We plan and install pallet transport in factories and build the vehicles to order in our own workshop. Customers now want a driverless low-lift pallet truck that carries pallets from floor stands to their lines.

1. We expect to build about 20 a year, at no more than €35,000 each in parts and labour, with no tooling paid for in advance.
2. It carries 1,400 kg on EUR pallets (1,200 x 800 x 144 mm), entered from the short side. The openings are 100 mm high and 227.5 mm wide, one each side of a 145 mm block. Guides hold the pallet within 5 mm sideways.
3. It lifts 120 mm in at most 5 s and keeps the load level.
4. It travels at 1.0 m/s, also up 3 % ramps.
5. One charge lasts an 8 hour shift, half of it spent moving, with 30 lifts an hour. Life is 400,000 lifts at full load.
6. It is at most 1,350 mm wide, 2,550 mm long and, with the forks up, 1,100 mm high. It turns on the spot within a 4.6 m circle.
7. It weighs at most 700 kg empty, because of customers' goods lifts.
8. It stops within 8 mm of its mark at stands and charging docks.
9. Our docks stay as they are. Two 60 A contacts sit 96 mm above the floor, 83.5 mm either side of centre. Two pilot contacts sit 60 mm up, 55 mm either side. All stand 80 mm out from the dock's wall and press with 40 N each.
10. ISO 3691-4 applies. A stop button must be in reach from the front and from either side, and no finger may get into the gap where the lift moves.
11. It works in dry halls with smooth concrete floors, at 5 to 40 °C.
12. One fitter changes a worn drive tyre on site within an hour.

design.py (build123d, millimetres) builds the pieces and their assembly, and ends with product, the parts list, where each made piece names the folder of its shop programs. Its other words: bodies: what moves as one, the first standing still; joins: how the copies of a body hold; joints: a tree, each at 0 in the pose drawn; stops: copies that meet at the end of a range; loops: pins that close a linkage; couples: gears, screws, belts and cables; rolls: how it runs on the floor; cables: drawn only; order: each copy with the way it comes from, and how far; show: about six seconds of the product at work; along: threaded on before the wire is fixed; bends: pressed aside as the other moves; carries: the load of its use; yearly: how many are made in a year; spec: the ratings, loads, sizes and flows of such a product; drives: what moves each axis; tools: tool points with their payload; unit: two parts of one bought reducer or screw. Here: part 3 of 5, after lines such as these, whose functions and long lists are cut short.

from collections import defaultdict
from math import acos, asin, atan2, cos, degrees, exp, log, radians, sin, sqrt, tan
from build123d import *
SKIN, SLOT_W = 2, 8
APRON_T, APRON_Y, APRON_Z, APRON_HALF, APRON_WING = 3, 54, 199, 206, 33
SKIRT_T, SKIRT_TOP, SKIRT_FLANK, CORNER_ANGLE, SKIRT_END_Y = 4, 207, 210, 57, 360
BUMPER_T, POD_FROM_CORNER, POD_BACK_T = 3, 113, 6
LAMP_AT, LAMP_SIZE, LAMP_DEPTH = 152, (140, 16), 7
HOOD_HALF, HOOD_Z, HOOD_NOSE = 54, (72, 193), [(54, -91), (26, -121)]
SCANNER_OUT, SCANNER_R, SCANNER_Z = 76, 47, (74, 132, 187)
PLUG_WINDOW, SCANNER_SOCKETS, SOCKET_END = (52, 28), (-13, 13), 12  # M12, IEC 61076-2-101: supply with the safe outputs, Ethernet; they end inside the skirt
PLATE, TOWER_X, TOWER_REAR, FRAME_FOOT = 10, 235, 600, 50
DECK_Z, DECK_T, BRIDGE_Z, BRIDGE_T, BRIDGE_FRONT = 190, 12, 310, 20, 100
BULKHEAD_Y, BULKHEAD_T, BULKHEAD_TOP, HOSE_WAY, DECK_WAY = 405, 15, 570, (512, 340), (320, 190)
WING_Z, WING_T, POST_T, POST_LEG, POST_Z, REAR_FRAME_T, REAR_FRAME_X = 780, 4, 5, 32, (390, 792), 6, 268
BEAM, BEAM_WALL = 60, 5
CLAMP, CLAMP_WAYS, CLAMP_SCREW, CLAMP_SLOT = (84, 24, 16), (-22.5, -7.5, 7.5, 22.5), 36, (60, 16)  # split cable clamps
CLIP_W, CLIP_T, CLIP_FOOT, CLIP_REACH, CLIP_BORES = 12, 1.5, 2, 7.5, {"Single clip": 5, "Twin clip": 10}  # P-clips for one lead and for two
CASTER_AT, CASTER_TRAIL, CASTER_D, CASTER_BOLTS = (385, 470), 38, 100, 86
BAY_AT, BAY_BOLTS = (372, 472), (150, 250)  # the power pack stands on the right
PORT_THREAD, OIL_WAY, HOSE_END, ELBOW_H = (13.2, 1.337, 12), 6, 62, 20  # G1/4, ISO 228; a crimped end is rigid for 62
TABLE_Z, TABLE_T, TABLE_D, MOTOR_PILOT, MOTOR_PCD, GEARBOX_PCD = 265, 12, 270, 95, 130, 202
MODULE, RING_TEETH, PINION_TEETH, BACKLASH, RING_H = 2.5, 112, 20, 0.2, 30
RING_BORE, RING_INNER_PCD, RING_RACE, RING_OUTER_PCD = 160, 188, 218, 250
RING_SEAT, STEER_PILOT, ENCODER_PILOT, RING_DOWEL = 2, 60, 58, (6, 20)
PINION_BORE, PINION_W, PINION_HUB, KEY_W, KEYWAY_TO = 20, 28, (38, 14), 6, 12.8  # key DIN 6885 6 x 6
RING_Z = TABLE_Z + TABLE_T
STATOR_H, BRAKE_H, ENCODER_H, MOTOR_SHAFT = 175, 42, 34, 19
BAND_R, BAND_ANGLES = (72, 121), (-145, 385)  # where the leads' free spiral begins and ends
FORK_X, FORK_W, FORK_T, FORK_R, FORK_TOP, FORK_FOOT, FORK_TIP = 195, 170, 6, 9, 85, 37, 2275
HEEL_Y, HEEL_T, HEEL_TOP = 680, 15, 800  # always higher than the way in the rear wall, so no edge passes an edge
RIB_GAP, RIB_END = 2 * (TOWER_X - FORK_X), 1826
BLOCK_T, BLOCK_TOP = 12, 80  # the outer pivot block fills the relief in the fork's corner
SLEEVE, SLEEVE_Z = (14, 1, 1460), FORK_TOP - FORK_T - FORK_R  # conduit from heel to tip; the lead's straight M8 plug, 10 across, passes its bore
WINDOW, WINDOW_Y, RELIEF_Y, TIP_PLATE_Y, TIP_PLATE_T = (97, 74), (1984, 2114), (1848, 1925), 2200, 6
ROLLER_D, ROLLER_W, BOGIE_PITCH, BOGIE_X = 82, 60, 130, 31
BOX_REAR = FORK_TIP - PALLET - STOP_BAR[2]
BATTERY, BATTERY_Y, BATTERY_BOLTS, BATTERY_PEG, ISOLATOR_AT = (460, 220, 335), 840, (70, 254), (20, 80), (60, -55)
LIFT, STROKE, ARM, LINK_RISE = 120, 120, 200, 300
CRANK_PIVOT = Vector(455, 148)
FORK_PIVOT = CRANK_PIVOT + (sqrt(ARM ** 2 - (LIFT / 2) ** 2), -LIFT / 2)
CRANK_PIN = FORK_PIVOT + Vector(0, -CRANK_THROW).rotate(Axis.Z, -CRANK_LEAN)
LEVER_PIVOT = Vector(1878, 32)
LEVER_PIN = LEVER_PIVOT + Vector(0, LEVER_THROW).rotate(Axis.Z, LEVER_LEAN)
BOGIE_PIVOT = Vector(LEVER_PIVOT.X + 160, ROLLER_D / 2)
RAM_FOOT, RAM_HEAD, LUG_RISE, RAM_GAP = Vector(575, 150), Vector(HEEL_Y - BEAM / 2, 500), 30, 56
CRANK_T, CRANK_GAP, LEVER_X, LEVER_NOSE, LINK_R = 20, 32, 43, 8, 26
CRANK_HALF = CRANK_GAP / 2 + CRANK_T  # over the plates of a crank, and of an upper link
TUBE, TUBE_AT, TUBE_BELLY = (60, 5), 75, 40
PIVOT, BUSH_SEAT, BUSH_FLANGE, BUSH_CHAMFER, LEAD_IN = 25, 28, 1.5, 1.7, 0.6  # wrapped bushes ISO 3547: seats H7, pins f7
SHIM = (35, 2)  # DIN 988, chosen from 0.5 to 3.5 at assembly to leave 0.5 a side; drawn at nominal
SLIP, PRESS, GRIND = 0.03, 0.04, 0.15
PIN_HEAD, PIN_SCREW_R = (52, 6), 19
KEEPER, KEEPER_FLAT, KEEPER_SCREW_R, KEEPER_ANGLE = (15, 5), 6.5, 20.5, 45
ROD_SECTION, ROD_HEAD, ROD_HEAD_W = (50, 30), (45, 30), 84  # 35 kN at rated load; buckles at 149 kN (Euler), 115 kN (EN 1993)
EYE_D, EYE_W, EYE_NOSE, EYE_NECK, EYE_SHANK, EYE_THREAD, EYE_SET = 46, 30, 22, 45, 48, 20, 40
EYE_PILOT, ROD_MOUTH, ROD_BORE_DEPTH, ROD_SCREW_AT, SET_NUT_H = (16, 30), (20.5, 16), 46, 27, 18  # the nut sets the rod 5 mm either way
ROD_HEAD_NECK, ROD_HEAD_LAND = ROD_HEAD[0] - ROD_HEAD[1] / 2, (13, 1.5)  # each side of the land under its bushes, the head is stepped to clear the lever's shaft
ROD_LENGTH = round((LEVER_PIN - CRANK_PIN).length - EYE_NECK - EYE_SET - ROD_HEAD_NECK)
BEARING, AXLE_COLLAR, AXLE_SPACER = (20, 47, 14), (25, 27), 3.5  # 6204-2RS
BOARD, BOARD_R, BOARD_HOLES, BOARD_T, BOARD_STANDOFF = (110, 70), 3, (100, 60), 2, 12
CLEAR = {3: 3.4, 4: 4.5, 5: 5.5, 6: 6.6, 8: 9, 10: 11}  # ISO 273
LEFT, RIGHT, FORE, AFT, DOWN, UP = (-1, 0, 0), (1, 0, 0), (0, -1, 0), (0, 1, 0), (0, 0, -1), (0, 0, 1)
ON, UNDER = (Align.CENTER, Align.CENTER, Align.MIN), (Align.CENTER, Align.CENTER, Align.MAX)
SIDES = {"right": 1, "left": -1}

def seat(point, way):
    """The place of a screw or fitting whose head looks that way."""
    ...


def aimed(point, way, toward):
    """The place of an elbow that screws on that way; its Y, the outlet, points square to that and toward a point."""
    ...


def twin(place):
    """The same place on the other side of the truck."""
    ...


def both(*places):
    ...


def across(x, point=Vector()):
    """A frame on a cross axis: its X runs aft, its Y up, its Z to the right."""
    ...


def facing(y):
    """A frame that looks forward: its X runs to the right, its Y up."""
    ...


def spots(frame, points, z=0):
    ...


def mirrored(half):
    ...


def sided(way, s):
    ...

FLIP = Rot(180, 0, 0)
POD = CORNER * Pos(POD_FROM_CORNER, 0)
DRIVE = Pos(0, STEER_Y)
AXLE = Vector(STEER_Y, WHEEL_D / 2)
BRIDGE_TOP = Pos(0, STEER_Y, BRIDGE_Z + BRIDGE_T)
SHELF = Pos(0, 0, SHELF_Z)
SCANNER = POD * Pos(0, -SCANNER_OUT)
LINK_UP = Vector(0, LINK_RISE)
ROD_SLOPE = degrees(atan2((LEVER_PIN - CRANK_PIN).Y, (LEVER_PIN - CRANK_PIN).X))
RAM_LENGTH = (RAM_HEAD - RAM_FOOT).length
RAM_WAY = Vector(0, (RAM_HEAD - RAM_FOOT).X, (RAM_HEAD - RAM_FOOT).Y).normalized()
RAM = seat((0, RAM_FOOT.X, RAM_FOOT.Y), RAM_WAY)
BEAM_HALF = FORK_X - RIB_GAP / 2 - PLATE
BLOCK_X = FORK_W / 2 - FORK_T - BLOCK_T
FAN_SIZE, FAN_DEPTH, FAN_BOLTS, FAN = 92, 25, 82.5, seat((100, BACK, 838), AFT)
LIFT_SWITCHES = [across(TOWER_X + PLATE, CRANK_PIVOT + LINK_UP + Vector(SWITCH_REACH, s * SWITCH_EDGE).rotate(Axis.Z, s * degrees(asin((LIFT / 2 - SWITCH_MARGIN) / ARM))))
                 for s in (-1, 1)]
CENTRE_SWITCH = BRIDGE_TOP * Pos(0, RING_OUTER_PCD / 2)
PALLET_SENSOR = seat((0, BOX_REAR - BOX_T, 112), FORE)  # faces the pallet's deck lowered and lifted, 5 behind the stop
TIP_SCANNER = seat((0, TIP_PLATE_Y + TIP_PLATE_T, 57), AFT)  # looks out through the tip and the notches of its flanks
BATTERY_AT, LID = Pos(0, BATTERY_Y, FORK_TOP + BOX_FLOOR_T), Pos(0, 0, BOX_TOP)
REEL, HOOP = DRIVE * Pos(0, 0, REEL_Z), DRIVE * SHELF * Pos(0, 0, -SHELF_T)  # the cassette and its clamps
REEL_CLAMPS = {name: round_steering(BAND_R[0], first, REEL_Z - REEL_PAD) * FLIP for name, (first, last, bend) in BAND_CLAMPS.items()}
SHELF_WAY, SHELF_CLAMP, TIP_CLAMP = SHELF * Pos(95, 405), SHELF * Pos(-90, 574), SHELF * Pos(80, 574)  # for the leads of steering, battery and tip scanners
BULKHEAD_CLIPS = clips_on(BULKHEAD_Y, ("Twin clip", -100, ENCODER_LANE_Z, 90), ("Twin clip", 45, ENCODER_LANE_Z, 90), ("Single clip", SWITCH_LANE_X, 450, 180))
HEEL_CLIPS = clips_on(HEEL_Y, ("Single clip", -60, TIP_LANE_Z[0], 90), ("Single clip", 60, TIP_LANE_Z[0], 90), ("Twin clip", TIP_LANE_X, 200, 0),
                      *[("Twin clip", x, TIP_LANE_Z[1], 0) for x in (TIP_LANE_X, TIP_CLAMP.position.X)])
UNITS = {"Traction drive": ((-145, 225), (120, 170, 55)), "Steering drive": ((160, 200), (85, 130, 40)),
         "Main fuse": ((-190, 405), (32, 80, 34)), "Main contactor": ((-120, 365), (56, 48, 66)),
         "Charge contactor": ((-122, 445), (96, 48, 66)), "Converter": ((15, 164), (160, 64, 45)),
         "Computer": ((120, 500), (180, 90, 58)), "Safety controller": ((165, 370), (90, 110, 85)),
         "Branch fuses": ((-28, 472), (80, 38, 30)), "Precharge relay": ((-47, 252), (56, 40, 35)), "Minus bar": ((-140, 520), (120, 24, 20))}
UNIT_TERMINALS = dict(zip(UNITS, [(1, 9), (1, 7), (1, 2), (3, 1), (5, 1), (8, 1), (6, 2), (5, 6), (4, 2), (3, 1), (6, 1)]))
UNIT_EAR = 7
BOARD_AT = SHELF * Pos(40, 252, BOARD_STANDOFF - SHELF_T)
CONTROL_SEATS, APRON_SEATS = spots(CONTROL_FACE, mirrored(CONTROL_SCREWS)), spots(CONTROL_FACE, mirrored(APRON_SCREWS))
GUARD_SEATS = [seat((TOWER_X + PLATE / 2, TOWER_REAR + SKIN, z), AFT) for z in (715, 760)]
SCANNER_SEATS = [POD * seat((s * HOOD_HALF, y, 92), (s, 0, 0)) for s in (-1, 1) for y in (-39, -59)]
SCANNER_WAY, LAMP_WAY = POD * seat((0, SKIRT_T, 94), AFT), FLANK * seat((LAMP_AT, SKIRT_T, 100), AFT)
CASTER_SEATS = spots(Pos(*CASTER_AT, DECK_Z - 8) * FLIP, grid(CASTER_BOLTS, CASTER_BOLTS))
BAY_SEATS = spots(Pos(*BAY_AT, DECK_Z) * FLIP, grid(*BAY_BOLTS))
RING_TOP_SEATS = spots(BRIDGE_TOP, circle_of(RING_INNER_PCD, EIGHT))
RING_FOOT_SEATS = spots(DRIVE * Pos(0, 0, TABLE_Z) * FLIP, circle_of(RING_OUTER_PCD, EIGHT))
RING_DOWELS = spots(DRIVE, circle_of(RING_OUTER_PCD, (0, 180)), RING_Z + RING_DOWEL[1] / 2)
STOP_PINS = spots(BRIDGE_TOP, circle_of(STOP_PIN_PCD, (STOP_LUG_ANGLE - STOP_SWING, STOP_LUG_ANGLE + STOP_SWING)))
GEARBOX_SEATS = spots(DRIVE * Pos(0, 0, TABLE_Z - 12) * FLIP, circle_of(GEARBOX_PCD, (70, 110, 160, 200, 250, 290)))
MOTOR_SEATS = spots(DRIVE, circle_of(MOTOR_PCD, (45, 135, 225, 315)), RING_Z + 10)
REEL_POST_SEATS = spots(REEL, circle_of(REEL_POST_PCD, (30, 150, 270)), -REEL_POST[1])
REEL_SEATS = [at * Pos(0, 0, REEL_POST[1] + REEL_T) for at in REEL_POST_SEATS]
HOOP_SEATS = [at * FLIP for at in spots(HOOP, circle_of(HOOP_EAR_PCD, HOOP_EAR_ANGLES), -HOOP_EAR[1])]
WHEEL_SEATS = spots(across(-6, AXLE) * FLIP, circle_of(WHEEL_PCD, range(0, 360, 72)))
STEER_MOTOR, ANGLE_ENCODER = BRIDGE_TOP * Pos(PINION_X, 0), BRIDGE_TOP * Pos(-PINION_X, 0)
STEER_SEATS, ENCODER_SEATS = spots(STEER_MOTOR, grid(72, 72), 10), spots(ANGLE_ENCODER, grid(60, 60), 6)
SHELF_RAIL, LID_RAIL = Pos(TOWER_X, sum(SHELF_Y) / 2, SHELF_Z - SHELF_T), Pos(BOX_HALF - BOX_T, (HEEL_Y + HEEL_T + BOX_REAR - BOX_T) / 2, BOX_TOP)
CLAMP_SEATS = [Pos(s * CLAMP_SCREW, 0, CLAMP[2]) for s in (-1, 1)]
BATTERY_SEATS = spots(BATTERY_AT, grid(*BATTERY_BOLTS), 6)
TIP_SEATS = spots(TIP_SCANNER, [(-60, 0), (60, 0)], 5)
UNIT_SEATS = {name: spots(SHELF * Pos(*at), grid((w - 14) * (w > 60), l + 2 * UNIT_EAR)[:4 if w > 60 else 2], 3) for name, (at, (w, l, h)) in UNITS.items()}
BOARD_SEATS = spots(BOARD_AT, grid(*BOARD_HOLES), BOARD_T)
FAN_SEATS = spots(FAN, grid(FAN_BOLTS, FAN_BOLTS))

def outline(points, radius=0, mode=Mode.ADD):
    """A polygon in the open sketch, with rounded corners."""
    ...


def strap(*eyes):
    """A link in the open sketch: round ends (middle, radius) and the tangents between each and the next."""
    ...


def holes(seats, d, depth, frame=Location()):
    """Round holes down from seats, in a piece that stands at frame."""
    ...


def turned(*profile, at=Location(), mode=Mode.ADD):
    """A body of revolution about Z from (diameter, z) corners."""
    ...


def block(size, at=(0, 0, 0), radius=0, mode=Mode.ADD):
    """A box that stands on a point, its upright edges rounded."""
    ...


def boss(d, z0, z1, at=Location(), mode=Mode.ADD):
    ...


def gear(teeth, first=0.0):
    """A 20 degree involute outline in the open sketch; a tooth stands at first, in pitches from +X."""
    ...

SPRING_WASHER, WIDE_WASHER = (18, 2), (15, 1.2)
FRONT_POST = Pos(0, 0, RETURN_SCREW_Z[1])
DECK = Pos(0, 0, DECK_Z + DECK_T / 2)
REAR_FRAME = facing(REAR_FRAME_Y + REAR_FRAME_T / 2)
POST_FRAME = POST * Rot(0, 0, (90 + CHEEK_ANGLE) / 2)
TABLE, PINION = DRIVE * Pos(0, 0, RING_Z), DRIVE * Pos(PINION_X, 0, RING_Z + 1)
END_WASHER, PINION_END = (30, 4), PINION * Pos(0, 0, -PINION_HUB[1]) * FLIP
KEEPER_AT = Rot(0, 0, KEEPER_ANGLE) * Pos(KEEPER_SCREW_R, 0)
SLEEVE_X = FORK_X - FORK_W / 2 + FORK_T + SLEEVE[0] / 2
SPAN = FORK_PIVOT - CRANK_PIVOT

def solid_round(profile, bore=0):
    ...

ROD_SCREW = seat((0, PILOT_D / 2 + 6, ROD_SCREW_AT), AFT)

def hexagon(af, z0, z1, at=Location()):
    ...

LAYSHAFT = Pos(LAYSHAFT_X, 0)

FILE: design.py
def make_gearbox_layshaft():
    return solid_round([(18, 163), (24, 168), (24, 241.1), (101, 241.1), (101, 256.9), (24, 256.9), (24, 260)])


def make_gearbox_input():
    with BuildPart() as pinion:
        add(solid_round([(34.6, 241.1), (34.6, 256.9), (30, 256.9), (30, TABLE_Z + 4)]))
        boss(MOTOR_SHAFT, 245, TABLE_Z + 4, mode=Mode.SUBTRACT)
        block((12.3, KEY_W, TABLE_Z + 4 - 245), (12.3 / 2, 0, 245), mode=Mode.SUBTRACT)
    return pinion.part


BRAKE, MOTOR_ENCODER = TABLE * Pos(0, 0, STATOR_H), TABLE * Pos(0, 0, STATOR_H + BRAKE_H)
POWER_GLANDS = [Pos(-BAND_R[0], y, STATOR_H + 8) for y in (22, 0, -22)]  # M16, one for each phase
COIL_SOCKET, RELEASE_SOCKET = (Pos(x, BAND_R[0], BRAKE_H) for x in (CLAMP_WAYS[3], CLAMP_WAYS[0]))
ENCODER_GLANDS = [seat((x, 40, 20), AFT) for x in (CLAMP_WAYS[2], CLAMP_WAYS[1])]
ENCODER_SOCKETS = [(-9, -8), (9, -8)]


def make_motor_stator():
    with BuildPart() as stator:
        block((110, 110, 10), radius=10)
        boss(MOTOR_PILOT - 0.05, -4, 0)
        turned((0, 10), (106, 10), *[(d, 24 + 12 * k + z) for k in range(11) for d, z in ((106, 0), (112, 0), (112, 6), (106, 6))], (106, STATOR_H), (0, STATOR_H))
        block((48, 70, 65), (-68, 0, STATOR_H - 75), 4)  # terminal box with three M6 studs
        for gland in POWER_GLANDS:
            hexagon(18, -18, -12, gland)
            boss(17, -12, 0, gland)
        boss(62, 22, STATOR_H - 22, mode=Mode.SUBTRACT)
        boss(25.1, -4, STATOR_H, mode=Mode.SUBTRACT)
        holes(MOTOR_SEATS, CLEAR[8], 10, TABLE)
    return stator.part


def make_motor_rotor():
    brake, shaft, end = STATOR_H + 8, MOTOR_SHAFT - SLIP, 246 - RING_Z
    with BuildPart() as rotor:
        add(solid_round([(shaft - 2, end), (shaft, end + 1), (shaft, -8), (25, -8), (25, 22.1), (60, 22.1), (60, STATOR_H - 22.1), (25, STATOR_H - 22.1),
                         (25, brake), (78, brake), (78, brake + 8), (12, brake + 8), (12, STATOR_H + BRAKE_H + 20)]))
        block((12, KEY_W - SLIP, 18), (6, 0, end + 2))  # key DIN 6885 6 x 6
    return rotor.part


def make_motor_brake():
    with BuildPart() as brake:
        turned((25.1, 0), (102, 0), (102, BRAKE_H - 4), (94, BRAKE_H), (14, BRAKE_H), (14, 16.3), (82, 16.3), (82, 7.9), (25.1, 7.9))  # air gap 0.3
        for socket in (COIL_SOCKET, RELEASE_SOCKET):  # the coil's box; the switch that the armature works, whether coil or lever has lifted it
            block((18, 40, 20), (socket.position.X, 60, 12), 3)
            boss(10, -10, 0, socket)
        block((14, 26, 8), (0, -60, 22), 3)  # hand release, with its locking lever
        boss(10, 22, 75, Pos(0, -67))
        holes(REEL_POST_SEATS, 5, 11, BRAKE)
    return brake.part


def make_motor_encoder():
    with BuildPart() as encoder:
        turned((12.1, 0), (58, 0), (58, ENCODER_H - 3), (52, ENCODER_H), (0, ENCODER_H), (0, 22), (12.1, 22))
        for gland in ENCODER_GLANDS:
            boss(12, -16, 0, gland)
    return encoder.part


def make_ring_outer():
    with BuildPart() as ring:
        with BuildSketch():
            gear(RING_TEETH, 0.5)
        extrude(amount=RING_H)
        turned((0, 0), (RING_RACE, 0), (RING_RACE, 11.95), (RING_RACE + 10, 11.95), (RING_RACE + 10, 22.05), (RING_RACE, 22.05), (RING_RACE, RING_H), (0, RING_H), mode=Mode.SUBTRACT)
        holes(RING_FOOT_SEATS, 10, TABLE_T + 22, TABLE)
        holes(RING_DOWELS, *RING_DOWEL, TABLE)  # H7; the dowels are pressed in to the floor
        holes([Pos(0, RING_OUTER_PCD / 2, RING_H)], 14, 6)  # mark for the centre switch
    return ring.part


def make_ring_inner():
    race, top = RING_RACE - 0.1, BRIDGE_Z + RING_SEAT - RING_Z
    with BuildPart() as ring:
        add(solid_round([(race, top - RING_H), (race, 12), (race + 10, 12), (race + 10, 22), (race, 22), (race, top - 0.5), (race - 1, top)], RING_BORE))
        holes(RING_TOP_SEATS, 10, BRIDGE_T + 22, TABLE)
    return ring.part


def make_steering_motor():
    with BuildPart() as case:
        block((90, 90, 10), radius=8)
        turned((0, -12), (STEER_PILOT - 2, -12), (STEER_PILOT - SLIP, -11), (STEER_PILOT - SLIP, 10), (80, 10), (80, 96), (72, 100), (0, 100))
        block((62, 62, 125), (0, 0, 100), 8)
        for x in (-14, 14):
            boss(16, 225, 239, Pos(x, 0))
        turned((0, -12), (25.1, -12), (25.1, 10), (50.2, 10), (50.2, 40), (0, 40), mode=Mode.SUBTRACT)
        holes(STEER_SEATS, CLEAR[6], 10, STEER_MOTOR)
    return case.part


def make_steering_output():
    collar = PINION.position.Z + PINION_W - STEER_MOTOR.position.Z
    end = collar - PINION_W - PINION_HUB[1] + 0.5
    with BuildPart() as shaft:
        add(solid_round([(PINION_BORE - 2, end), (PINION_BORE - SLIP, end + 1), (PINION_BORE - SLIP, collar), (25, collar), (25, 10.1), (50, 10.1), (50, 39.9)]))
        block((KEYWAY_TO - 0.3, KEY_W - SLIP, 36), ((KEYWAY_TO - 0.3) / 2, 0, end + 3))
        holes([PINION_END], 6, 18, STEER_MOTOR)  # centre hole DIN 332 M6
    return shaft.part


def make_angle_encoder():
    with BuildPart() as case:
        block((74, 74, 6), radius=6)
        turned((0, -12), (ENCODER_PILOT - 2, -12), (ENCODER_PILOT - SLIP, -11), (ENCODER_PILOT - SLIP, 46), (52, 50), (0, 50))
        for point in ENCODER_SOCKETS:
            boss(14, 50, 62, Pos(*point))
        turned((0, -12), (10.1, -12), (10.1, 10), (30.2, 10), (30.2, 20), (0, 20), mode=Mode.SUBTRACT)
        holes(ENCODER_SEATS, CLEAR[6], 6, ANGLE_ENCODER)
    return case.part


def make_encoder_gear():
    with BuildPart() as wheel:
        with BuildSketch(Plane.XY.offset(-BRIDGE_T - 22)):
            gear(PINION_TEETH)
        extrude(amount=12)
        add(solid_round([(10, -BRIDGE_T - 10), (10, 10.1), (30, 10.1), (30, 19.9)]))
    return wheel.part


CASTER_AXLE = Vector(CASTER_TRAIL, CASTER_D / 2 - DECK_Z)


def make_caster_plate():
    with BuildPart() as plate:
        block((110, 110, 8), (0, 0, -8), 10)
        add(solid_round([(76, -22), (76, -16), (60, -16), (60, -8)]))
        holes(CASTER_SEATS, CLEAR[8], 8, Pos(*CASTER_AT, DECK_Z))
    return plate.part


def make_caster_fork():
    knuckle = Vector(-32, -92)
    with BuildPart() as fork:
        turned((60.1, -10), (92, -10), (92, -28), (0, -28), (0, -22.1), (76.1, -22.1), (76.1, -15.9), (60.1, -15.9))
        block((66, 116, 6), (0, 14, -34), 8)
        for x in (-33, 27):
            with BuildSketch(Plane.YZ.offset(x)):
                outline([(-36, -30), (20, -30), (-20, -92), (-36, -92)])
                strap((knuckle, 13), (CASTER_AXLE, 14))
            extrude(amount=6)
        boss(12, -33, 33, across(0, CASTER_AXLE))
        block((60, 44, 5), (0, 48, -84))
        for x in (-30, 30):
            block((6, 24, 50), (x, 42, -130))
        boss(36, -79, -34, Pos(0, 50))  # spring
        for x in (-25, 25):
            block((10, 20, 30), (x, 48, -64))  # hard stops beside it: they meet the spring's plate when the wheel has risen 12
        boss(10, -28, -18, Pos(0, 60))  # sets its height and preload
        boss(17, -28, -22, Pos(0, 60))
    return fork.part


def make_caster_wheel():
    return solid_round([(24, -26.9), (24, -18), (70, -18), (74, -24), (CASTER_D - 8, -24), (CASTER_D, -20), (CASTER_D, 20), (CASTER_D - 8, 24), (74, 24), (70, 18), (24, 18), (24, 26.9)], 12.1)


PISTON_Z, CYLINDER_PORT = (45, 150), seat((42, 0, 62), RIGHT)


def port(at, length):
    """A boss with a G1/4 port."""
    boss(22, -length, 0, at)
    holes([at], PORT_THREAD[0], PORT_THREAD[2] + 2)
    holes([at], OIL_WAY, length + 4)


def cylinder_eye(z):
    boss(45, 1.5 - RAM_GAP / 2, RAM_GAP / 2 - 1.5, across(0, Vector(0, z)))
    boss(PIVOT + 0.04, -RAM_GAP / 2, RAM_GAP / 2, across(0, Vector(0, z)), Mode.SUBTRACT)


def make_cylinder_barrel():
    with BuildPart() as barrel:
        turned((0, 14), (36, 14), (55, 34), (55, 270), (62, 270), (62, 296), (56, 300), (0, 300))
        port(CYLINDER_PORT, 22)  # with the flow limiter
        turned((0, PISTON_Z[0]), (45, PISTON_Z[0]), (45, PISTON_Z[1] + STROKE), (32.1, PISTON_Z[1] + STROKE), (32.1, 300), (0, 300), mode=Mode.SUBTRACT)
        cylinder_eye(0)
    return barrel.part


def make_cylinder_ram():
    with BuildPart() as ram:
        turned((0, PISTON_Z[0]), (40, PISTON_Z[0]), (40, 76), (44.9, 76), (44.9, PISTON_Z[1]), (32, PISTON_Z[1]), (32, RAM_LENGTH - 14), (0, RAM_LENGTH - 14))
        cylinder_eye(RAM_LENGTH)
    return ram.part


BAY = Pos(*BAY_AT, DECK_Z + DECK_T)
PACK_TERMINALS = [(-18, -100, 207), (18, -100, 207), (0, -115, 207), (20, 20, 205)]  # plus, minus, start, lowering valve
PACK_PORT = BAY.inverse() * seat((BAY_AT[0] - 68, *HOSE_WAY), LEFT)  # in line with the way through the tower
HOSE_CORNER = Vector((RAM * CYLINDER_PORT).position.X + ELBOW_H, *HOSE_WAY)  # where the lines of the hose's two ends cross
HOSE_ELBOW = aimed((RAM * CYLINDER_PORT).position, RIGHT, HOSE_CORNER)
ELBOW_OUTLET = seat((0, 0, ELBOW_H), AFT)
PLUG, PLUG_NOSE, PLUG_WAYS = (60, 56, 26), (20, 44, 18), (16, 0, -16)  # plus, minus, bus
PLUG_AT = Pos(60, 30, BATTERY[2] + 4)

def make_power_pack():
    lying = Pos(0, 10, 100) * Rot(-90, 0, 0)
    with BuildPart() as pack:
        block((BAY_BOLTS[0] + 30, BAY_BOLTS[1] + 30, 14), radius=10)
        block((104, 70, 146), (0, 20, 14), 4)
        turned((0, -185), (96, -185), (114, -172), (114, -25), (0, -25), at=lying)
        turned((0, 45), (140, 45), (140, 128), (120, 140), (0, 140), at=lying)
        boss(34, 165, 190, Pos(0, 95))  # filler
        boss(36, -45, 0, Pos(*PACK_TERMINALS[3]))  # lowering valve
        block((60, 50, 45), (0, -100, 150), 6)  # start contactor
        for point in PACK_TERMINALS[:3]:
            boss(10, -12, 0, Pos(*point))
        port(PACK_PORT, 16)
        holes(BAY_SEATS, 8, DECK_T + 14, BAY)
    return pack.part


def hose_fitting(outlet, bend):
    """A G1/4 stud with a swivel nut and a crimped ferrule on its outlet."""
    d, _, length = PORT_THREAD
    with BuildPart() as fitting:
        turned((0, -length), (d - 1.5, -length), (d, 0.75 - length), (d, 0), (0, 0))
        hexagon(19, 0, 7)
        if bend:
            block((16, 16, bend + 1), (0, 0, 7), 2)
        boss(14, 0, 28, outlet)
        hexagon(17, 11, 25, outlet)
        boss(17, 28, HOSE_END, outlet)
        boss(OIL_WAY, -length, bend + 2, mode=Mode.SUBTRACT)
        boss(OIL_WAY - 1, 0, HOSE_END, outlet, Mode.SUBTRACT)
    return fitting.part


def make_hose_end():
    return hose_fitting(Location(), 0)


def make_hose_elbow():
    return hose_fitting(ELBOW_OUTLET, ELBOW_H)


def plug_nose(grip=0, at=Location(), mode=Mode.ADD):
    with Locations(at * Pos(PLUG_NOSE[0] / 2, 0, PLUG[2] / 2)):
        Box(PLUG_NOSE[0], PLUG_NOSE[1] + grip, PLUG_NOSE[2] + grip, mode=mode)


def make_battery():
    width, depth, top = BATTERY
    with BuildPart() as battery:
        block(BATTERY, radius=8)
        block((width + 6, depth + 6, 24), (0, 0, top - 30), 10)
        block((BATTERY_BOLTS[0] + 20, BATTERY_BOLTS[1] + 26, 6), radius=6)
        for s in (1, -1):
            turned((0, -7), (BATTERY_PEG[0] - 6, -7), (BATTERY_PEG[0], -3), (BATTERY_PEG[0], 0), (0, 0), at=Pos(s * BATTERY_PEG[1], 0))
            eye = across(s * (width / 2 - 40), Vector(0, top + 20))  # for the hoist
            turned((26, -5), (48, -5), (48, 5), (26, 5), at=eye)
        block((60, PLUG[1], PLUG[2] + 4), (PLUG_AT.position.X + 30, PLUG_AT.position.Y, top))
        plug_nose(at=PLUG_AT, mode=Mode.SUBTRACT)
        boss(48, top, top + 52, Pos(*ISOLATOR_AT))
        block((44, 10, 16), (*ISOLATOR_AT, top + 52), 4)
        holes(BATTERY_SEATS, CLEAR[8], 6, BATTERY_AT)
    return battery.part


def make_battery_plug():
    with BuildPart() as plug:
        block(PLUG, (-PLUG[0] / 2, 0, 0), 3)
        plug_nose(PRESS)  # its sprung contacts hold it in the socket
    return plug.part


def unit_terminals(name):
    """Terminals and keyed sockets on top of a shelf unit."""
    w, l, h = UNITS[name][1]
    spread = lambda length, count: [(k / (count - 1) - 0.5) * (length - 20) for k in range(count)] if count > 1 else [0]
    return [(x, y) for y in spread(l, UNIT_TERMINALS[name][1]) for x in spread(w, UNIT_TERMINALS[name][0])]


def make_unit(name):
    at, (w, l, h) = UNITS[name]
    with BuildPart() as unit:
        block((w, l + 4 * UNIT_EAR, 3), radius=3)
        block((w, l, h), radius=3)
        if name.endswith("drive"):
            for x in range(18, w // 2 - 4, 8):
                for s in (1, -1):
                    block((4, l, 12), (s * x, 0, h - 12), mode=Mode.SUBTRACT)
        for x, y in unit_terminals(name):
            block((14, 14, 10), (x, y, h), 2)
        holes(UNIT_SEATS[name], CLEAR[4], 3, SHELF * Pos(*at))
    return unit.part


def make_fan():
    with BuildPart() as fan:
        block((FAN_SIZE, FAN_SIZE, FAN_DEPTH), (0, 0, -SKIN - FAN_DEPTH), 5)
        boss(88, -SKIN - FAN_DEPTH, -SKIN, mode=Mode.SUBTRACT)
        boss(34, -SKIN - FAN_DEPTH, -SKIN - 2)
        for k in range(7):
            with Locations(Rot(0, 0, k * 360 / 7) * Pos(30, 0, -SKIN - FAN_DEPTH / 2) * Rot(40, 0, 0)):
                Box(30, 20, 1.5)
        holes(FAN_SEATS, 4.3, SKIN + FAN_DEPTH, FAN)
    return fan.part


def make_sensor(d, reach):
    """A threaded barrel sensor with its lock nut and M12 plug."""
    with BuildPart() as sensor:
        turned((0, -reach), (d, -reach), (d, 22), (11, 24), (11, 40), (0, 40))
        hexagon(d + 5.5, 0, 4)
    return sensor.part


def make_tip_scanner():
    with BuildPart() as scanner:
        block((140, 30, 5), radius=4)
        block((100, 36, 26), radius=3)
        boss(72, -15, 15, Pos(0, 0, 26) * Rot(90, 0, 0))  # window, 7 behind the fork's tip
        boss(100, -20, 0, mode=Mode.SUBTRACT)
        boss(10, TIP_SOCKET[1], 0)
        boss(8, *TIP_SOCKET)
        holes(TIP_SEATS, CLEAR[5], 5, TIP_SCANNER)
    return scanner.part


TIP_SOCKET, TIP_PLUG_OUTLET = (-15, -8), Pos(0, 22, 18)  # M8, IEC 61076-2-104
TIP_PLUG = aimed((Pos(FORK_X, 0) * TIP_SCANNER * Pos(0, 0, TIP_SOCKET[1])).position, FORE, (SLEEVE_X, 0, SLEEVE_Z))
PLUG_GRIP, SCANNER_PLUG_L = 8, 45
SCANNER_PLUGS = [POD * seat((x, SOCKET_END - PLUG_GRIP, SCANNER_WAY.position.Z), AFT) for x in SCANNER_SOCKETS]


def make_tip_plug():
    _, reach, height = TIP_PLUG_OUTLET.position
    with BuildPart() as plug:
        turned((8, 0), (10, 0), (10, height + 5), (0, height + 5), (0, TIP_SOCKET[1] - TIP_SOCKET[0]), (8, TIP_SOCKET[1] - TIP_SOCKET[0]))
        boss(9, 0, reach, seat((0, 0, height), AFT))
    return plug.part


def make_scanner_plug():
    with BuildPart() as plug:
        turned((12, 0), (15, 0), (15, 13), (13, 14), (13, 34), (8, SCANNER_PLUG_L), (0, SCANNER_PLUG_L), (0, PLUG_GRIP), (12, PLUG_GRIP))
    return plug.part


def make_scanner_base():
    z0, z1 = SCANNER_Z[:2]
    with BuildPart() as base:
        with BuildSketch(Plane.XY.offset(z0)):
            Circle(SCANNER_R)
            outline(mirrored([(SCANNER_R, 0), (SCANNER_R, 48)]))
        extrude(amount=z1 - z0)
        chamfer(base.edges().group_by(Axis.Z)[-1], 2)
        block((2 * (HOOD_HALF - BUMPER_T), 36, 24), (0, 27, 80))
        block((30, 4, 19), (0, 2.4 - SCANNER_R - 0.8, 108))  # display
        for s in (1, -1):
            for turn, z in ((28, 114), (28, 122), (39, 114), (39, 122)) if s < 0 else ((34, 114), (34, 122)):
                boss(6.5, SCANNER_R - 2, SCANNER_R + 0.6, Rot(0, 0, s * turn) * seat((0, 0, z), FORE))  # keys
            boss(6, z1, z1 + 0.6, Pos(s * 34, -20))
        for x in (-9, -3, 3, 9):
            boss(3, SCANNER_R, SCANNER_R + 0.9, seat((x, 0, 123.5), FORE))  # status lights
        with BuildSketch(Plane(SCANNER.inverse() * SCANNER_WAY).offset(-SKIRT_T / 2)):
            RectangleRounded(PLUG_WINDOW[0] - 6, PLUG_WINDOW[1] - 6, 3)  # the plug housing, which reaches into the skirt
        extrude(amount=48 - SCANNER_OUT - SKIRT_T / 2)
        for at in SCANNER_PLUGS:
            boss(12, -SKIRT_T / 2, PLUG_GRIP, SCANNER.inverse() * at)
        holes(SCANNER_SEATS, 4, BUMPER_T + 10, SCANNER)
    return base.part


def make_scanner_optics():
    z0, z1 = SCANNER_Z[1:]
    with BuildPart() as optics:
        with BuildSketch(Plane.XZ):
            with BuildLine():
                Polyline((44, z1 - 12), (44, z1), (0, z1), (0, z0), (27, z0))
                RadiusArc((27, z0), (44, z1 - 12), -70)
            make_face()
        revolve(axis=Axis.Z)
    return optics.part


def make_lamp():
    with BuildPart() as lamp:
        block((*LAMP_SIZE, 1.5), radius=3)
        block((LAMP_SIZE[0] - 6, LAMP_SIZE[1] - 6, LAMP_DEPTH), (0, 0, -LAMP_DEPTH), 3)
    return lamp.part


BARREL = (22, 16)  # thread and length of the panel devices


def make_operator(*profile):
    """A round panel device on its M22 barrel."""
    return solid_round([(BARREL[0], -BARREL[1]), (BARREL[0], 0), *profile])


def make_stop_body():
    return make_operator((27, 0), (27, 5), (25, 5.5), (25, 10))


def make_stop_head():
    with BuildPart() as head:
        add(solid_round([(24, 10), (26, 19), (33, 20), (34, 23), (33, 25), (24, 26.5)]))
        with PolarLocations(15.2, 8):
            Cylinder(3.5, 18.5, align=ON, mode=Mode.SUBTRACT)  # the neck's flutes
    return head.part


def make_double_button():
    with BuildPart() as button:
        add(make_operator((24, 0), (24, 1)))
        block((24, 21, 10))
        for x in (-12, 12):
            boss(25, 0, 10, Pos(x, 0))
            boss(19, 10, 11, Pos(x, 0))
        block((3, 16, 1.5), (0, 0, 10))  # pilot light
    return button.part


def make_selector():
    with BuildPart() as selector:
        add(make_operator((26, 0), (26, 8), (22, 10)))
        block((7, 25, 14), (0, 0, 8), 2)
    return selector.part


def make_socket():
    with BuildPart() as socket:
        add(make_operator((24, 0), (24, 1)))
        block((30, 38, 4), radius=4)
        block((26, 29, 4), (0, -3, 4), 5)  # flap
        block((9, 27, 2), (0, -1, 8), 2)  # its rib
        block((10, 5, 2), (0, -19, 6), 1.5)  # and its grip
        for ends in ((-12, -6), (-4.5, 4.5), (6, 12)):
            boss(6, *ends, across(0, Vector(15, 6)))  # knuckles
    return socket.part


def make_beacon():
    with BuildPart() as beacon:
        boss(43, 0, 10)
        for turn in range(0, 180, 60):
            boss(16, -22, 22, Rot(0, 0, turn) * across(0, Vector(0, 12.5)), Mode.SUBTRACT)  # the collar's scallops
        add(make_operator((41, 0), (41, 9), (29, 39), (25, 41)))
    return beacon.part


def make_contact_block():
    with BuildPart() as piece:
        block((28, 30, 44), (0, 0, -44), 3)
        boss(BARREL[0], -18, 0, mode=Mode.SUBTRACT)
    return piece.part


def make_ring_nut(d):
    return solid_round([(d + 8, -6), (d + 8, 0)], d)


def make_display():
    with BuildPart() as display:
        block((108, 92, 9), radius=4)
        block((98, 60, 1), (0, 10, 8.5), 2, Mode.SUBTRACT)
        boss(52, -20, 0)
        for x in (-38, -26, -14, 14, 26, 38):
            block((8, 14, 1.2), (x, -33, 9), 2)
        block((15, 16, 1.5), (0, -33, 9), 4)
    return display.part


# ================================================================ Places, bodies and order of assembly

# The frames stand on trestles while they are fitted out. Screws and studs without a locking nut, the electrical ones
# aside, go in with medium-strength thread locker, which is no join here

AT, BODIES = defaultdict(list), defaultdict(list, frame=[])


def place(piece, places, body="frame"):
    """Sets copies of a piece on a body, and gives their names."""
    names = [f"{piece}-{len(AT[piece]) + k + 1}" for k in range(len(places))]
    AT[piece] += places
    BODIES[body] += names
    return names


def handed(piece, at=Location()):
    return place(f"Right {piece}", [at]) + place(f"Left {piece}", [twin(at)])


def where(name):
    piece, _, number = name.rpartition("-")
    return AT[piece][int(number) - 1]


def put(names, way=UP, travel=100):
    return [{"put": list(names), "from": list(way), "travel": travel}]


def moves(names, *path):
    return [{"put": list(names), "path": [list(move) for move in path]}]


def each(names, way=UP, travel=100):
    return [step for name in names for step in put([name], way, travel)]


def axial(names, travel=30, sense=1):
    """Steps for copies that go in along their own axis."""
    ways = defaultdict(list)
    for name in names:
        ways[tuple(round(v * sense, 6) + 0.0 for v in Plane(where(name)).z_dir)].append(name)
    return [step for way, group in ways.items() for step in put(group, way, travel)]


def screws(size, seats, body="frame"):
    return axial(place(f"Screw {size}", seats, body), int(size.split("x")[1].split()[0]) + 3)


def stacked(places, by):
    return [at * Pos(0, 0, by) for at in places]


def washered(size, seats, body="frame"):
    """Steps for M5 screws on wide washers."""
    return axial(place("Wide washer", seats, body), 10) + screws(size, stacked(seats, WIDE_WASHER[1]), body)


def clinch_nuts(d, sheet, seats, depth):
    """Steps for nuts that are pressed into the far face of a sheet, depth under the screws' heads."""
    nuts = place(f"Clinch nut M{d}", [at * FLIP * Pos(0, 0, depth) for at in seats])
    join("press", sheet, nuts)
    return axial(nuts, 10)


def group(name, *steps):
    return [{"group": name, "steps": [step for part in steps for step in part]}]


def flipped(at):
    """A flat piece, and the same turned over for the left side."""
    return [at, twin(at) * Rot(0, 180, 0)]


JOINS, JOINTS, LOOPS, WHEELS, ORDER = [], [], [], [], []


def join(kind, one, others):
    JOINS.extend([one, other, kind] for other in others)


def hinge(name, on, moves, at, **more):
    JOINTS.append({"name": name, "type": "hinge", "on": on, "moves": moves, "at": list(at.position), "axis": list(Plane(at).z_dir), **more})


def loop(one, other, at):
    LOOPS.append({"between": [one, other], "at": list(at.position), "axis": list(RIGHT)})


def pair_of(x, point, half):
    """Two places on a cross axis that look away from each other."""
    return [across(x + half, point), across(x - half, point) * FLIP]


def flanged_pin(piece, gap, x, point, s, body, turn=0, way_out=()):
    """A pivot pin that goes in from the side s, and the screw that keeps it."""
    at = across(x + s * (gap / 2 + PLATE), point) * Rot(0, 90 - 90 * s, turn)
    pin, screw = place(piece, [at], body), place("Screw M6x12", [at * Pos(0, PIN_SCREW_R, PIN_HEAD[1])], body)
    return moves(pin, (s * (gap + 2 * PLATE + 15), 0, 0), *way_out) + axial(screw, 40)


def shims(x, point, half, body, *path):
    """The two shims that are slid in between a link and the plates that carry its pin."""
    return moves(place("Shim", pair_of(x, point, half - SHIM[1]), body), *path)


def link_pin(s, point, body, *path):
    return shims(s * FORK_X, point, RIB_GAP / 2, body, *path) + flanged_pin("Pivot pin", RIB_GAP, s * FORK_X, point, -s, body)


def cable_clamp(at, body="frame"):
    return axial(place("Cable clamp", [at], body), 20) + screws("M4x25", [at * s for s in CLAMP_SEATS], body)


def p_clips(clips, body="frame"):
    return put([place(piece, [at], body)[0] for piece, at in clips], FORE, 20) + screws("M5x12", stacked([at for piece, at in clips], CLIP_FOOT), body)


def beam_with_lugs(pin, turn, body):
    at = across(0, pin) * Rot(0, 0, turn)
    beam = place("Cross beam", [Pos(0, pin.X, pin.Y) * Rot(turn, 0, 0) * Pos(0, 0, -LUG_RISE - BEAM / 2)], body)
    lugs = place("Cylinder lug", [at * Pos(0, 0, z) for z in (RAM_GAP / 2, -RAM_GAP / 2 - PLATE)], body)
    join("weld", beam[0], lugs)
    return beam, lugs


def rails(piece, at, body="frame"):
    return place(piece, [at, twin(at) * Rot(0, 0, 180)], body)


# ---- Drive frame: MIG fillet welds; afterwards the pivots are reamed in line, the bridge is milled and the covers' holes are tapped
bulkhead, bridge = place("Bulkhead", [facing(BULKHEAD_Y + BULKHEAD_T)]), place("Bridge", [BRIDGE_TOP])
towers = place("Tower", [across(TOWER_X), across(-TOWER_X - PLATE)])
frame_lugs = place("Frame lug", [across(BEAM_HALF), across(-BEAM_HALF - PLATE)])
foot_beam, foot_lugs = beam_with_lugs(RAM_FOOT, 0, "frame")
skirt, decks = place("Skirt", [Location()]), place("Deck", flipped(DECK))
rear_frames, wings = place("Rear frame", flipped(REAR_FRAME)), place("Top wing", flipped(Pos(0, 0, WING_Z)))
posts, front_posts, shelf_rails = place("Seam post", both(POST_FRAME)), place("Front post", flipped(FRONT_POST)), rails("Shelf rail", SHELF_RAIL)
join("weld", bulkhead[0], bridge + towers + frame_lugs)
join("weld", bridge[0], towers)
join("weld", foot_beam[0], frame_lugs)
apron_posts = place("Apron post", stacked(APRON_SEATS, -SKIN - APRON_T))
join("weld", skirt[0], towers + decks + apron_posts)
for k in (0, 1):
    join("weld", decks[k], [towers[k], rear_frames[k]])
    join("weld", wings[k], [towers[k], rear_frames[k], posts[k]])
    join("weld", towers[k], [front_posts[k], shelf_rails[k]])
ORDER += put(bulkhead) + put(bridge, FORE) + put(frame_lugs, AFT) + put(foot_beam, AFT) + put(foot_lugs)
for k, s in enumerate((1, -1)):
    ORDER += put([towers[k]], sided(RIGHT, s)) + put([decks[k]], sided(RIGHT, s)) + put([wings[k]], sided(RIGHT, s))
ORDER += put(rear_frames, AFT) + put(skirt, FORE, 300) + put(posts[:1], (0.8, -0.6, 0)) + put(posts[1:], (-0.8, -0.6, 0))
ORDER += put(front_posts + apron_posts, FORE) + put(shelf_rails, UP, 280)
ORDER += put(place("Rear guard", [Location()]), UP, 320) + washered("M5x12 button", both(*GUARD_SEATS)) + p_clips(BULKHEAD_CLIPS)

# ---- Fork frame: MIG fillet welds; the thin conduits are torch brazed to the flanks
heel = place("Heel plate", [facing(HEEL_Y)], "forks")
forks = place("Fork", both(Pos(FORK_X, 0)), "forks")
head_beam, head_lugs = beam_with_lugs(RAM_HEAD, 180, "forks")
join("weld", heel[0], forks + head_beam)
fork_steps, blocks = put(heel) + put(forks, DOWN) + put(head_beam, FORE) + put(head_lugs, DOWN), {}
for fork, s in zip(forks, (1, -1)):
    x = s * FORK_X
    ribs = place("Fork rib", [across(x - s * (RIB_GAP + PLATE) / 2 - PLATE / 2), across(x + s * (RIB_GAP + PLATE) / 2 - PLATE / 2)], "forks")
    blocks[s] = [place(piece, [across(x + k * (BLOCK_X + BLOCK_T / 2) - BLOCK_T / 2, LEVER_PIVOT)], "forks")[0] for piece, k in (("Pivot block", s), ("Inner pivot block", -s))]
    tip = place("Tip plate", [Pos(x, 0) * facing(TIP_PLATE_Y)], "forks")
    sleeve = place("Cable sleeve", [seat((s * SLEEVE_X, HEEL_Y, SLEEVE_Z), AFT)], "forks")
    join("weld", fork, ribs + blocks[s] + tip)
    join("solder", fork, sleeve)
    join("weld", heel[0], ribs)
    join("weld", head_beam[0], ribs[:1])
    fork_steps += put(ribs, (0, -0.6, -0.8), 150) + put(sleeve, DOWN) + put(blocks[s] + tip, DOWN)

box_floor, box = place("Box floor", [BATTERY_AT], "forks"), place("Battery box", [Location()], "forks")
pallet_stop, lid_rails = place("Pallet stop", [facing(BOX_REAR)], "forks"), rails("Lid rail", LID_RAIL, "forks")
join("weld", box_floor[0], forks + heel)
join("weld", box[0], forks + heel + pallet_stop + lid_rails)
fork_steps += put(box_floor) + put(box, UP, 420) + put(pallet_stop, AFT) + put(lid_rails) + p_clips(HEEL_CLIPS, "forks")

# ---- Each fork's bogie, lever and push rod. The rod's 35 kN press its bushes with 32 to 35 MPa, the eye's with 46; lifted, with a quarter less.
# The hinges have no ranges of their own: the cylinder's stroke turns the cranks 36 and the levers 48 degrees
pin_steps = []
for side, s in SIDES.items():
    x = s * FORK_X
    crank, rod, lever, bogie = (f"{side} {name}" for name in ("crank", "rod", "lever", "bogie"))
    bogie_plates = place("Bogie plate", pair_of(x, BOGIE_PIVOT, BOGIE_X), bogie)
    bogie_bushes = place("Bogie bush", pair_of(x, BOGIE_PIVOT, BOGIE_X + PLATE), bogie)
    hinge(crank, "frame", crank, across(x, CRANK_PIVOT))
    if s > 0:
        hinge("heel", crank, "forks", across(x, FORK_PIVOT))
    else:
        loop(crank, "forks", across(x, FORK_PIVOT))
    hinge(rod, crank, rod, across(x, CRANK_PIN))
    hinge(lever, "forks", lever, across(x, LEVER_PIVOT))
    loop(rod, lever, across(x, LEVER_PIN))
    # The bogie swings freely, a few degrees beyond this range too, and the floor keeps it level
    hinge(bogie, lever, bogie, across(x, BOGIE_PIVOT), range=[0, 54], after={"lift": STROKE}, holds_by="load")

    roller_steps, axle_seats = [], []
    for name, k in (("front", -1), ("rear", 1)):
        wheel, centre = f"{side} {name} roller", BOGIE_PIVOT + (k * BOGIE_PITCH / 2, 0)
        axle, roller = place("Roller axle", [across(x, centre)], bogie), place("Load roller", [across(x, centre)], wheel)
        inner = place("Bearing inner ring", pair_of(x, centre, AXLE_COLLAR[1] / 2), bogie)
        outer = place("Bearing outer ring", pair_of(x, centre, AXLE_COLLAR[1] / 2), wheel)
        rings = place("Spacer ring", pair_of(x, centre, BOGIE_X - AXLE_SPACER), bogie)
        join("press", axle[0], inner)
        join("press", roller[0], outer)
        hinge(wheel, bogie, wheel, across(x, centre))
        WHEELS.append([wheel, roller[0]])
        fork_steps += group(wheel, put(axle), put([inner[0], outer[0]], RIGHT, 30), put(roller, LEFT), put([inner[1], outer[1]], LEFT, 30), axial(rings))
        roller_steps += put([f"@{wheel}"], LEFT)
        axle_seats += pair_of(x, centre, BOGIE_X + PLATE)
    fork_steps += group(bogie, put(bogie_plates[:1]), roller_steps, put(bogie_plates[1:], LEFT), axial(bogie_bushes), screws("M10x25 countersunk", axle_seats, bogie))

    along = Pos(x, CRANK_PIN.X, CRANK_PIN.Y) * Rot(ROD_SLOPE - 90, 0, 0)
    bar_start = (LEVER_PIN - CRANK_PIN).length - ROD_HEAD_NECK - ROD_LENGTH
    bar, eye = place("Push rod", [along * Pos(0, 0, bar_start)], rod), place("Rod eye", [along], rod)
    head = place("Rod head", [across(x, LEVER_PIN) * Rot(0, 0, ROD_SLOPE)], rod)
    nuts = place("Lock nut", [along * Pos(0, 0, bar_start - SET_NUT_H) * FLIP], rod) + place("Setting nut", [along * Pos(0, 0, bar_start) * FLIP], rod)
    rod_bushes = place("Rod bush", [across(x + EYE_W / 2, CRANK_PIN)], rod) + place("Head bush", pair_of(x, LEVER_PIN, ROD_HEAD_W / 2), rod)
    join("weld", bar[0], head)
    join("press", eye[0], rod_bushes[:1])
    join("press", head[0], rod_bushes[1:])
    fork_steps += group(f"{side} eye", put(eye), each(nuts, Plane(along).z_dir, 80))
    fork_steps += group(rod, put(bar), put(head, Plane(along).z_dir), put([f"@{side} eye"], -Plane(along).z_dir, 50),
                        screws("M6x6 set", [where(bar[0]) * ROD_SCREW], rod), axial(rod_bushes))

    lever_plates = place("Lever plate", [across(x + LEVER_X, LEVER_PIVOT), across(x - LEVER_X - CRANK_T, LEVER_PIVOT)], lever)
    lever_bushes = place("Flanged bush", pair_of(x, LEVER_PIVOT, LEVER_X + CRANK_T), lever)
    lever_pins = place("Lever rod pin", [across(x, LEVER_PIN)], lever) + place("Bogie pin", [across(x, BOGIE_PIVOT)], lever)
    for k in (0, 1):
        join("press", lever_plates[k], [lever_bushes[k], lever_pins[1]])
        join("glue", lever_plates[k], lever_pins[:1])
        join("press", bogie_plates[k], [bogie_bushes[k]])

    crank_plates = place("Right crank plate", [across(x + CRANK_GAP / 2, CRANK_PIVOT)], crank) + place("Left crank plate", [across(x - CRANK_GAP / 2, CRANK_PIVOT)], crank)
    crank_pin, spacer = place("Crank rod pin", [across(x, CRANK_PIN)], crank), place("Link spacer", [across(x, CRANK_PIVOT + SPAN / 2)], crank)
    crank_bushes = place("Flanged bush", pair_of(x, CRANK_PIVOT, CRANK_HALF) + pair_of(x, FORK_PIVOT, CRANK_HALF), crank)
    for k in (0, 1):
        join("press", crank_plates[k], crank_pin + crank_bushes[k::2])

    fork_steps += group(f"{side} linkage", put(lever_plates[:1]), put(lever_pins, LEFT), put([f"@{bogie}"], LEFT, 150), put([f"@{rod}"], LEFT, 150),
                        put(lever_plates[1:], LEFT), axial(lever_bushes), put(crank_pin, LEFT), put(crank_plates[:1], RIGHT), put(spacer, LEFT), put(crank_plates[1:], LEFT),
                        axial(crank_bushes), screws("M10x35 countersunk", pair_of(x, CRANK_PIVOT + SPAN / 2, CRANK_HALF), crank))
    fork_steps += put([f"@{side} linkage"], DOWN, 200) + shims(x, LEVER_PIVOT, BLOCK_X, "forks", (0, 0, -120))
    fork_steps += put(place("Lever shaft", [across(x, LEVER_PIVOT) * Rot(0, 0, KEEPER_ANGLE)], "forks"), sided(RIGHT, s), 180)
    keepers = [across(x, LEVER_PIVOT) * KEEPER_AT * face * Pos(0, 0, BLOCK_X + BLOCK_T) for face in (Location(), FLIP)]
    fork_steps += axial(place("Shaft keeper", keepers, "forks"), 10) + screws("M5x12 countersunk", [at * Pos(0, 0, KEEPER[1]) for at in keepers], "forks")
    fork_steps += link_pin(s, FORK_PIVOT, "forks", (0, -120, 0))
    pin_steps += link_pin(s, CRANK_PIVOT, "frame", (0, 0, -120)) + link_pin(s, CRANK_PIVOT + LINK_UP, "frame", (0, 0, 120), (-60 * s, 0, 0))

LINKS = across(0, CRANK_PIVOT + LINK_UP) * Rot(0, 0, degrees(atan2(SPAN.Y, SPAN.X)))
tube = place("Torsion tube", [LINKS * Pos(TUBE_AT, 0)], "links")
weld_steps, link_bushes = put(tube), []
for s in SIDES.values():
    for face in (FLIP, Location())[::s]:
        at = LINKS * Pos(0, 0, s * FORK_X) * face * Pos(0, 0, CRANK_HALF)
        plate, bushes = place("Link plate", [at * Pos(0, 0, -PLATE)], "links"), place("Link bush", spots(at, [(0, 0), (ARM, 0)]), "links")
        join("weld", tube[0], plate)
        join("press", plate[0], bushes)
        weld_steps += put(plate, sided(RIGHT, s))
        link_bushes += bushes
hinge("links", "frame", "links", across(FORK_X, CRANK_PIVOT + LINK_UP))
loop("links", "forks", across(FORK_X, FORK_PIVOT + LINK_UP))
fork_steps += group("links", weld_steps, axial(link_bushes)) + put(["@links"], FORE)
for s in SIDES.values():
    fork_steps += link_pin(s, FORK_PIVOT + LINK_UP, "forks", (0, 0, 230))

# ---- Cylinder: it hangs in the fork frame when that is joined to the drive frame
barrel, ram = place("Cylinder barrel", [RAM], "barrel"), place("Cylinder ram", [RAM], "ram")
hinge("barrel", "frame", "barrel", across(0, RAM_FOOT))
JOINTS.append({"name": "lift", "type": "slide", "on": "barrel", "moves": "ram", "at": list((RAM * Pos(0, 0, 200)).position), "axis": list(RAM_WAY), "range": [0, STROKE]})
loop("ram", "forks", across(0, RAM_HEAD))
fork_steps += put(barrel + ram, -RAM_WAY, 500) + flanged_pin("Cylinder pin", RAM_GAP, 0, RAM_HEAD, -1, "forks", 180) + axial(place("Hose elbow", [HOSE_ELBOW], "barrel"), 20)

fork_steps += put(place("Tip scanner", both(Pos(FORK_X, 0) * TIP_SCANNER), "forks"), AFT) + screws("M5x12", both(*[Pos(FORK_X, 0) * at for at in TIP_SEATS]), "forks")
fork_steps += moves(place("Tip plug", both(TIP_PLUG), "forks"), (0, -12, 0), (0, 0, -60)) + axial(place("Fork sensor", [PALLET_SENSOR], "forks"), 22)
ORDER += group("fork frame", fork_steps) + put(["@fork frame"], AFT, 300) + pin_steps + flanged_pin("Cylinder pin", RAM_GAP, 0, RAM_FOOT, -1, "frame", way_out=[(0, -80, 0), (0, 0, -200)])

# ---- Drive unit
table, ring = place("Turntable", [TABLE], "drive"), place("Slewing ring outer", [TABLE], "drive") + place("Slewing ring inner", [TABLE])
gearbox = (place("Gearbox housing", [DRIVE], "drive") + place("Gearbox output", [across(0, AXLE)], "wheel")
           + place("Gearbox layshaft", [DRIVE * LAYSHAFT], "layshaft") + place("Gearbox input", [DRIVE], "rotor"))
motor = (place("Motor stator", [TABLE], "drive") + place("Motor rotor", [TABLE], "rotor") + place("Motor brake", [BRAKE], "drive")
         + place("Motor encoder", [MOTOR_ENCODER], "drive"))
drive_wheel = place("Drive wheel", [across(0, AXLE)], "wheel")
hinge("steering", "frame", "drive", TABLE, range=[-90, 90])
hinge("traction", "drive", "wheel", across(0, AXLE))
hinge("layshaft", "drive", "layshaft", DRIVE * LAYSHAFT * Pos(0, 0, 220))
hinge("rotor", "drive", "rotor", TABLE)
WHEELS.append(["traction", drive_wheel[0]])
dowels = place("Ring dowel", [at * FLIP for at in RING_DOWELS], "drive")
stop_pins = place("Stop pin", [at * FLIP for at in STOP_PINS])
join("press", ring[0], dowels)
join("press", bridge[0], stop_pins)
ORDER += put(stop_pins, UP, 70)
ORDER += group("slewing ring", put(ring), put(dowels, DOWN, 15))
ORDER += group("drive unit", put(table), put(["@slewing ring"]), screws("M10x30", RING_FOOT_SEATS, "drive"), put(gearbox, DOWN), screws("M10x25", GEARBOX_SEATS, "drive"),
               put(drive_wheel, LEFT), screws("M10x30", WHEEL_SEATS, "wheel"))
ORDER += put(["@drive unit"], DOWN, 320) + screws("M10x35", RING_TOP_SEATS) + put(motor, UP, 660) + screws("M8x20", MOTOR_SEATS, "drive")

steer_motor = place("Steering motor", [STEER_MOTOR]) + place("Steering output", [STEER_MOTOR], "pinion")
pinion = place("Steering pinion", [PINION], "pinion")
encoder = place("Angle encoder", [ANGLE_ENCODER]) + place("Encoder gear", [ANGLE_ENCODER], "encoder gear")
hinge("pinion", "frame", "pinion", STEER_MOTOR)
hinge("encoder gear", "frame", "encoder gear", ANGLE_ENCODER)
ORDER += group("steering gear", put(steer_motor), put(pinion, DOWN), put(place("End washer", [PINION_END], "pinion"), DOWN),
               screws("M6x16", [PINION_END * Pos(0, 0, END_WASHER[1])], "pinion"))
ORDER += put(["@steering gear"]) + screws("M6x20", STEER_SEATS) + put(encoder) + screws("M6x16", ENCODER_SEATS)
ORDER += axial(place("Centre switch", [CENTRE_SWITCH]) + place("Lift switch", LIFT_SWITCHES))

reel, inserts = place("Cable reel", [REEL], "drive"), place("Insert M4", [clamp * at * Pos(0, 0, -CLAMP[2]) for clamp in REEL_CLAMPS.values() for at in CLAMP_SEATS], "drive")
join("press", reel[0], inserts)
ORDER += group("reel", put(reel), axial(inserts, 12), *[cable_clamp(at, "drive") for at in REEL_CLAMPS.values()])
ORDER += axial(place("Reel post", REEL_POST_SEATS, "drive")) + put(["@reel"], UP, 360) + washered("M5x12", REEL_SEATS, "drive")

way_bushes = place("Way bush", [across(TOWER_X + PLATE, Vector(HOSE_WAY)), *both(Pos(*DECK_WAY, DECK_Z + DECK_T))])
for plate, bush in zip([towers[0], *decks], way_bushes):
    join("press", plate, [bush])
ORDER += axial(way_bushes, 14)

# ---- Casters, set to 0.8 kN each on soft springs, which leaves 3 kN on the empty truck's drive wheel; drawn as they stand
for side, s in SIDES.items():
    at = Pos(s * CASTER_AT[0], CASTER_AT[1], DECK_Z)
    swivel, wheel = f"{side} caster", f"{side} caster wheel"
    caster = place("Caster plate", [at]) + place("Caster fork", [at], swivel) + place("Caster wheel", [at * across(0, CASTER_AXLE)], wheel)
    hinge(swivel, "frame", swivel, at * Pos(0, 0, -19))
    hinge(wheel, swivel, wheel, at * across(0, CASTER_AXLE))
    WHEELS.append([wheel, caster[2]])
    ORDER += put(caster, DOWN)
ORDER += screws("M8x16", both(*CASTER_SEATS))

# ---- Electrical shelf, battery and power pack
shelf_steps, shelf_bush = put(place("Shelf", [SHELF])), place("Way bush", [SHELF_WAY])
standoffs = place("Standoff", [s * Pos(0, 0, -BOARD_T - BOARD_STANDOFF) for s in BOARD_SEATS])
join("press", "Shelf-1", standoffs + shelf_bush)
shelf_steps += put(standoffs, DOWN, 20) + axial(shelf_bush, 14) + put(place("Interface board", [BOARD_AT])) + screws("M3x8", BOARD_SEATS)
shelf_steps += put(place("Cable hoop", [HOOP]), DOWN) + screws("M4x8", HOOP_SEATS)
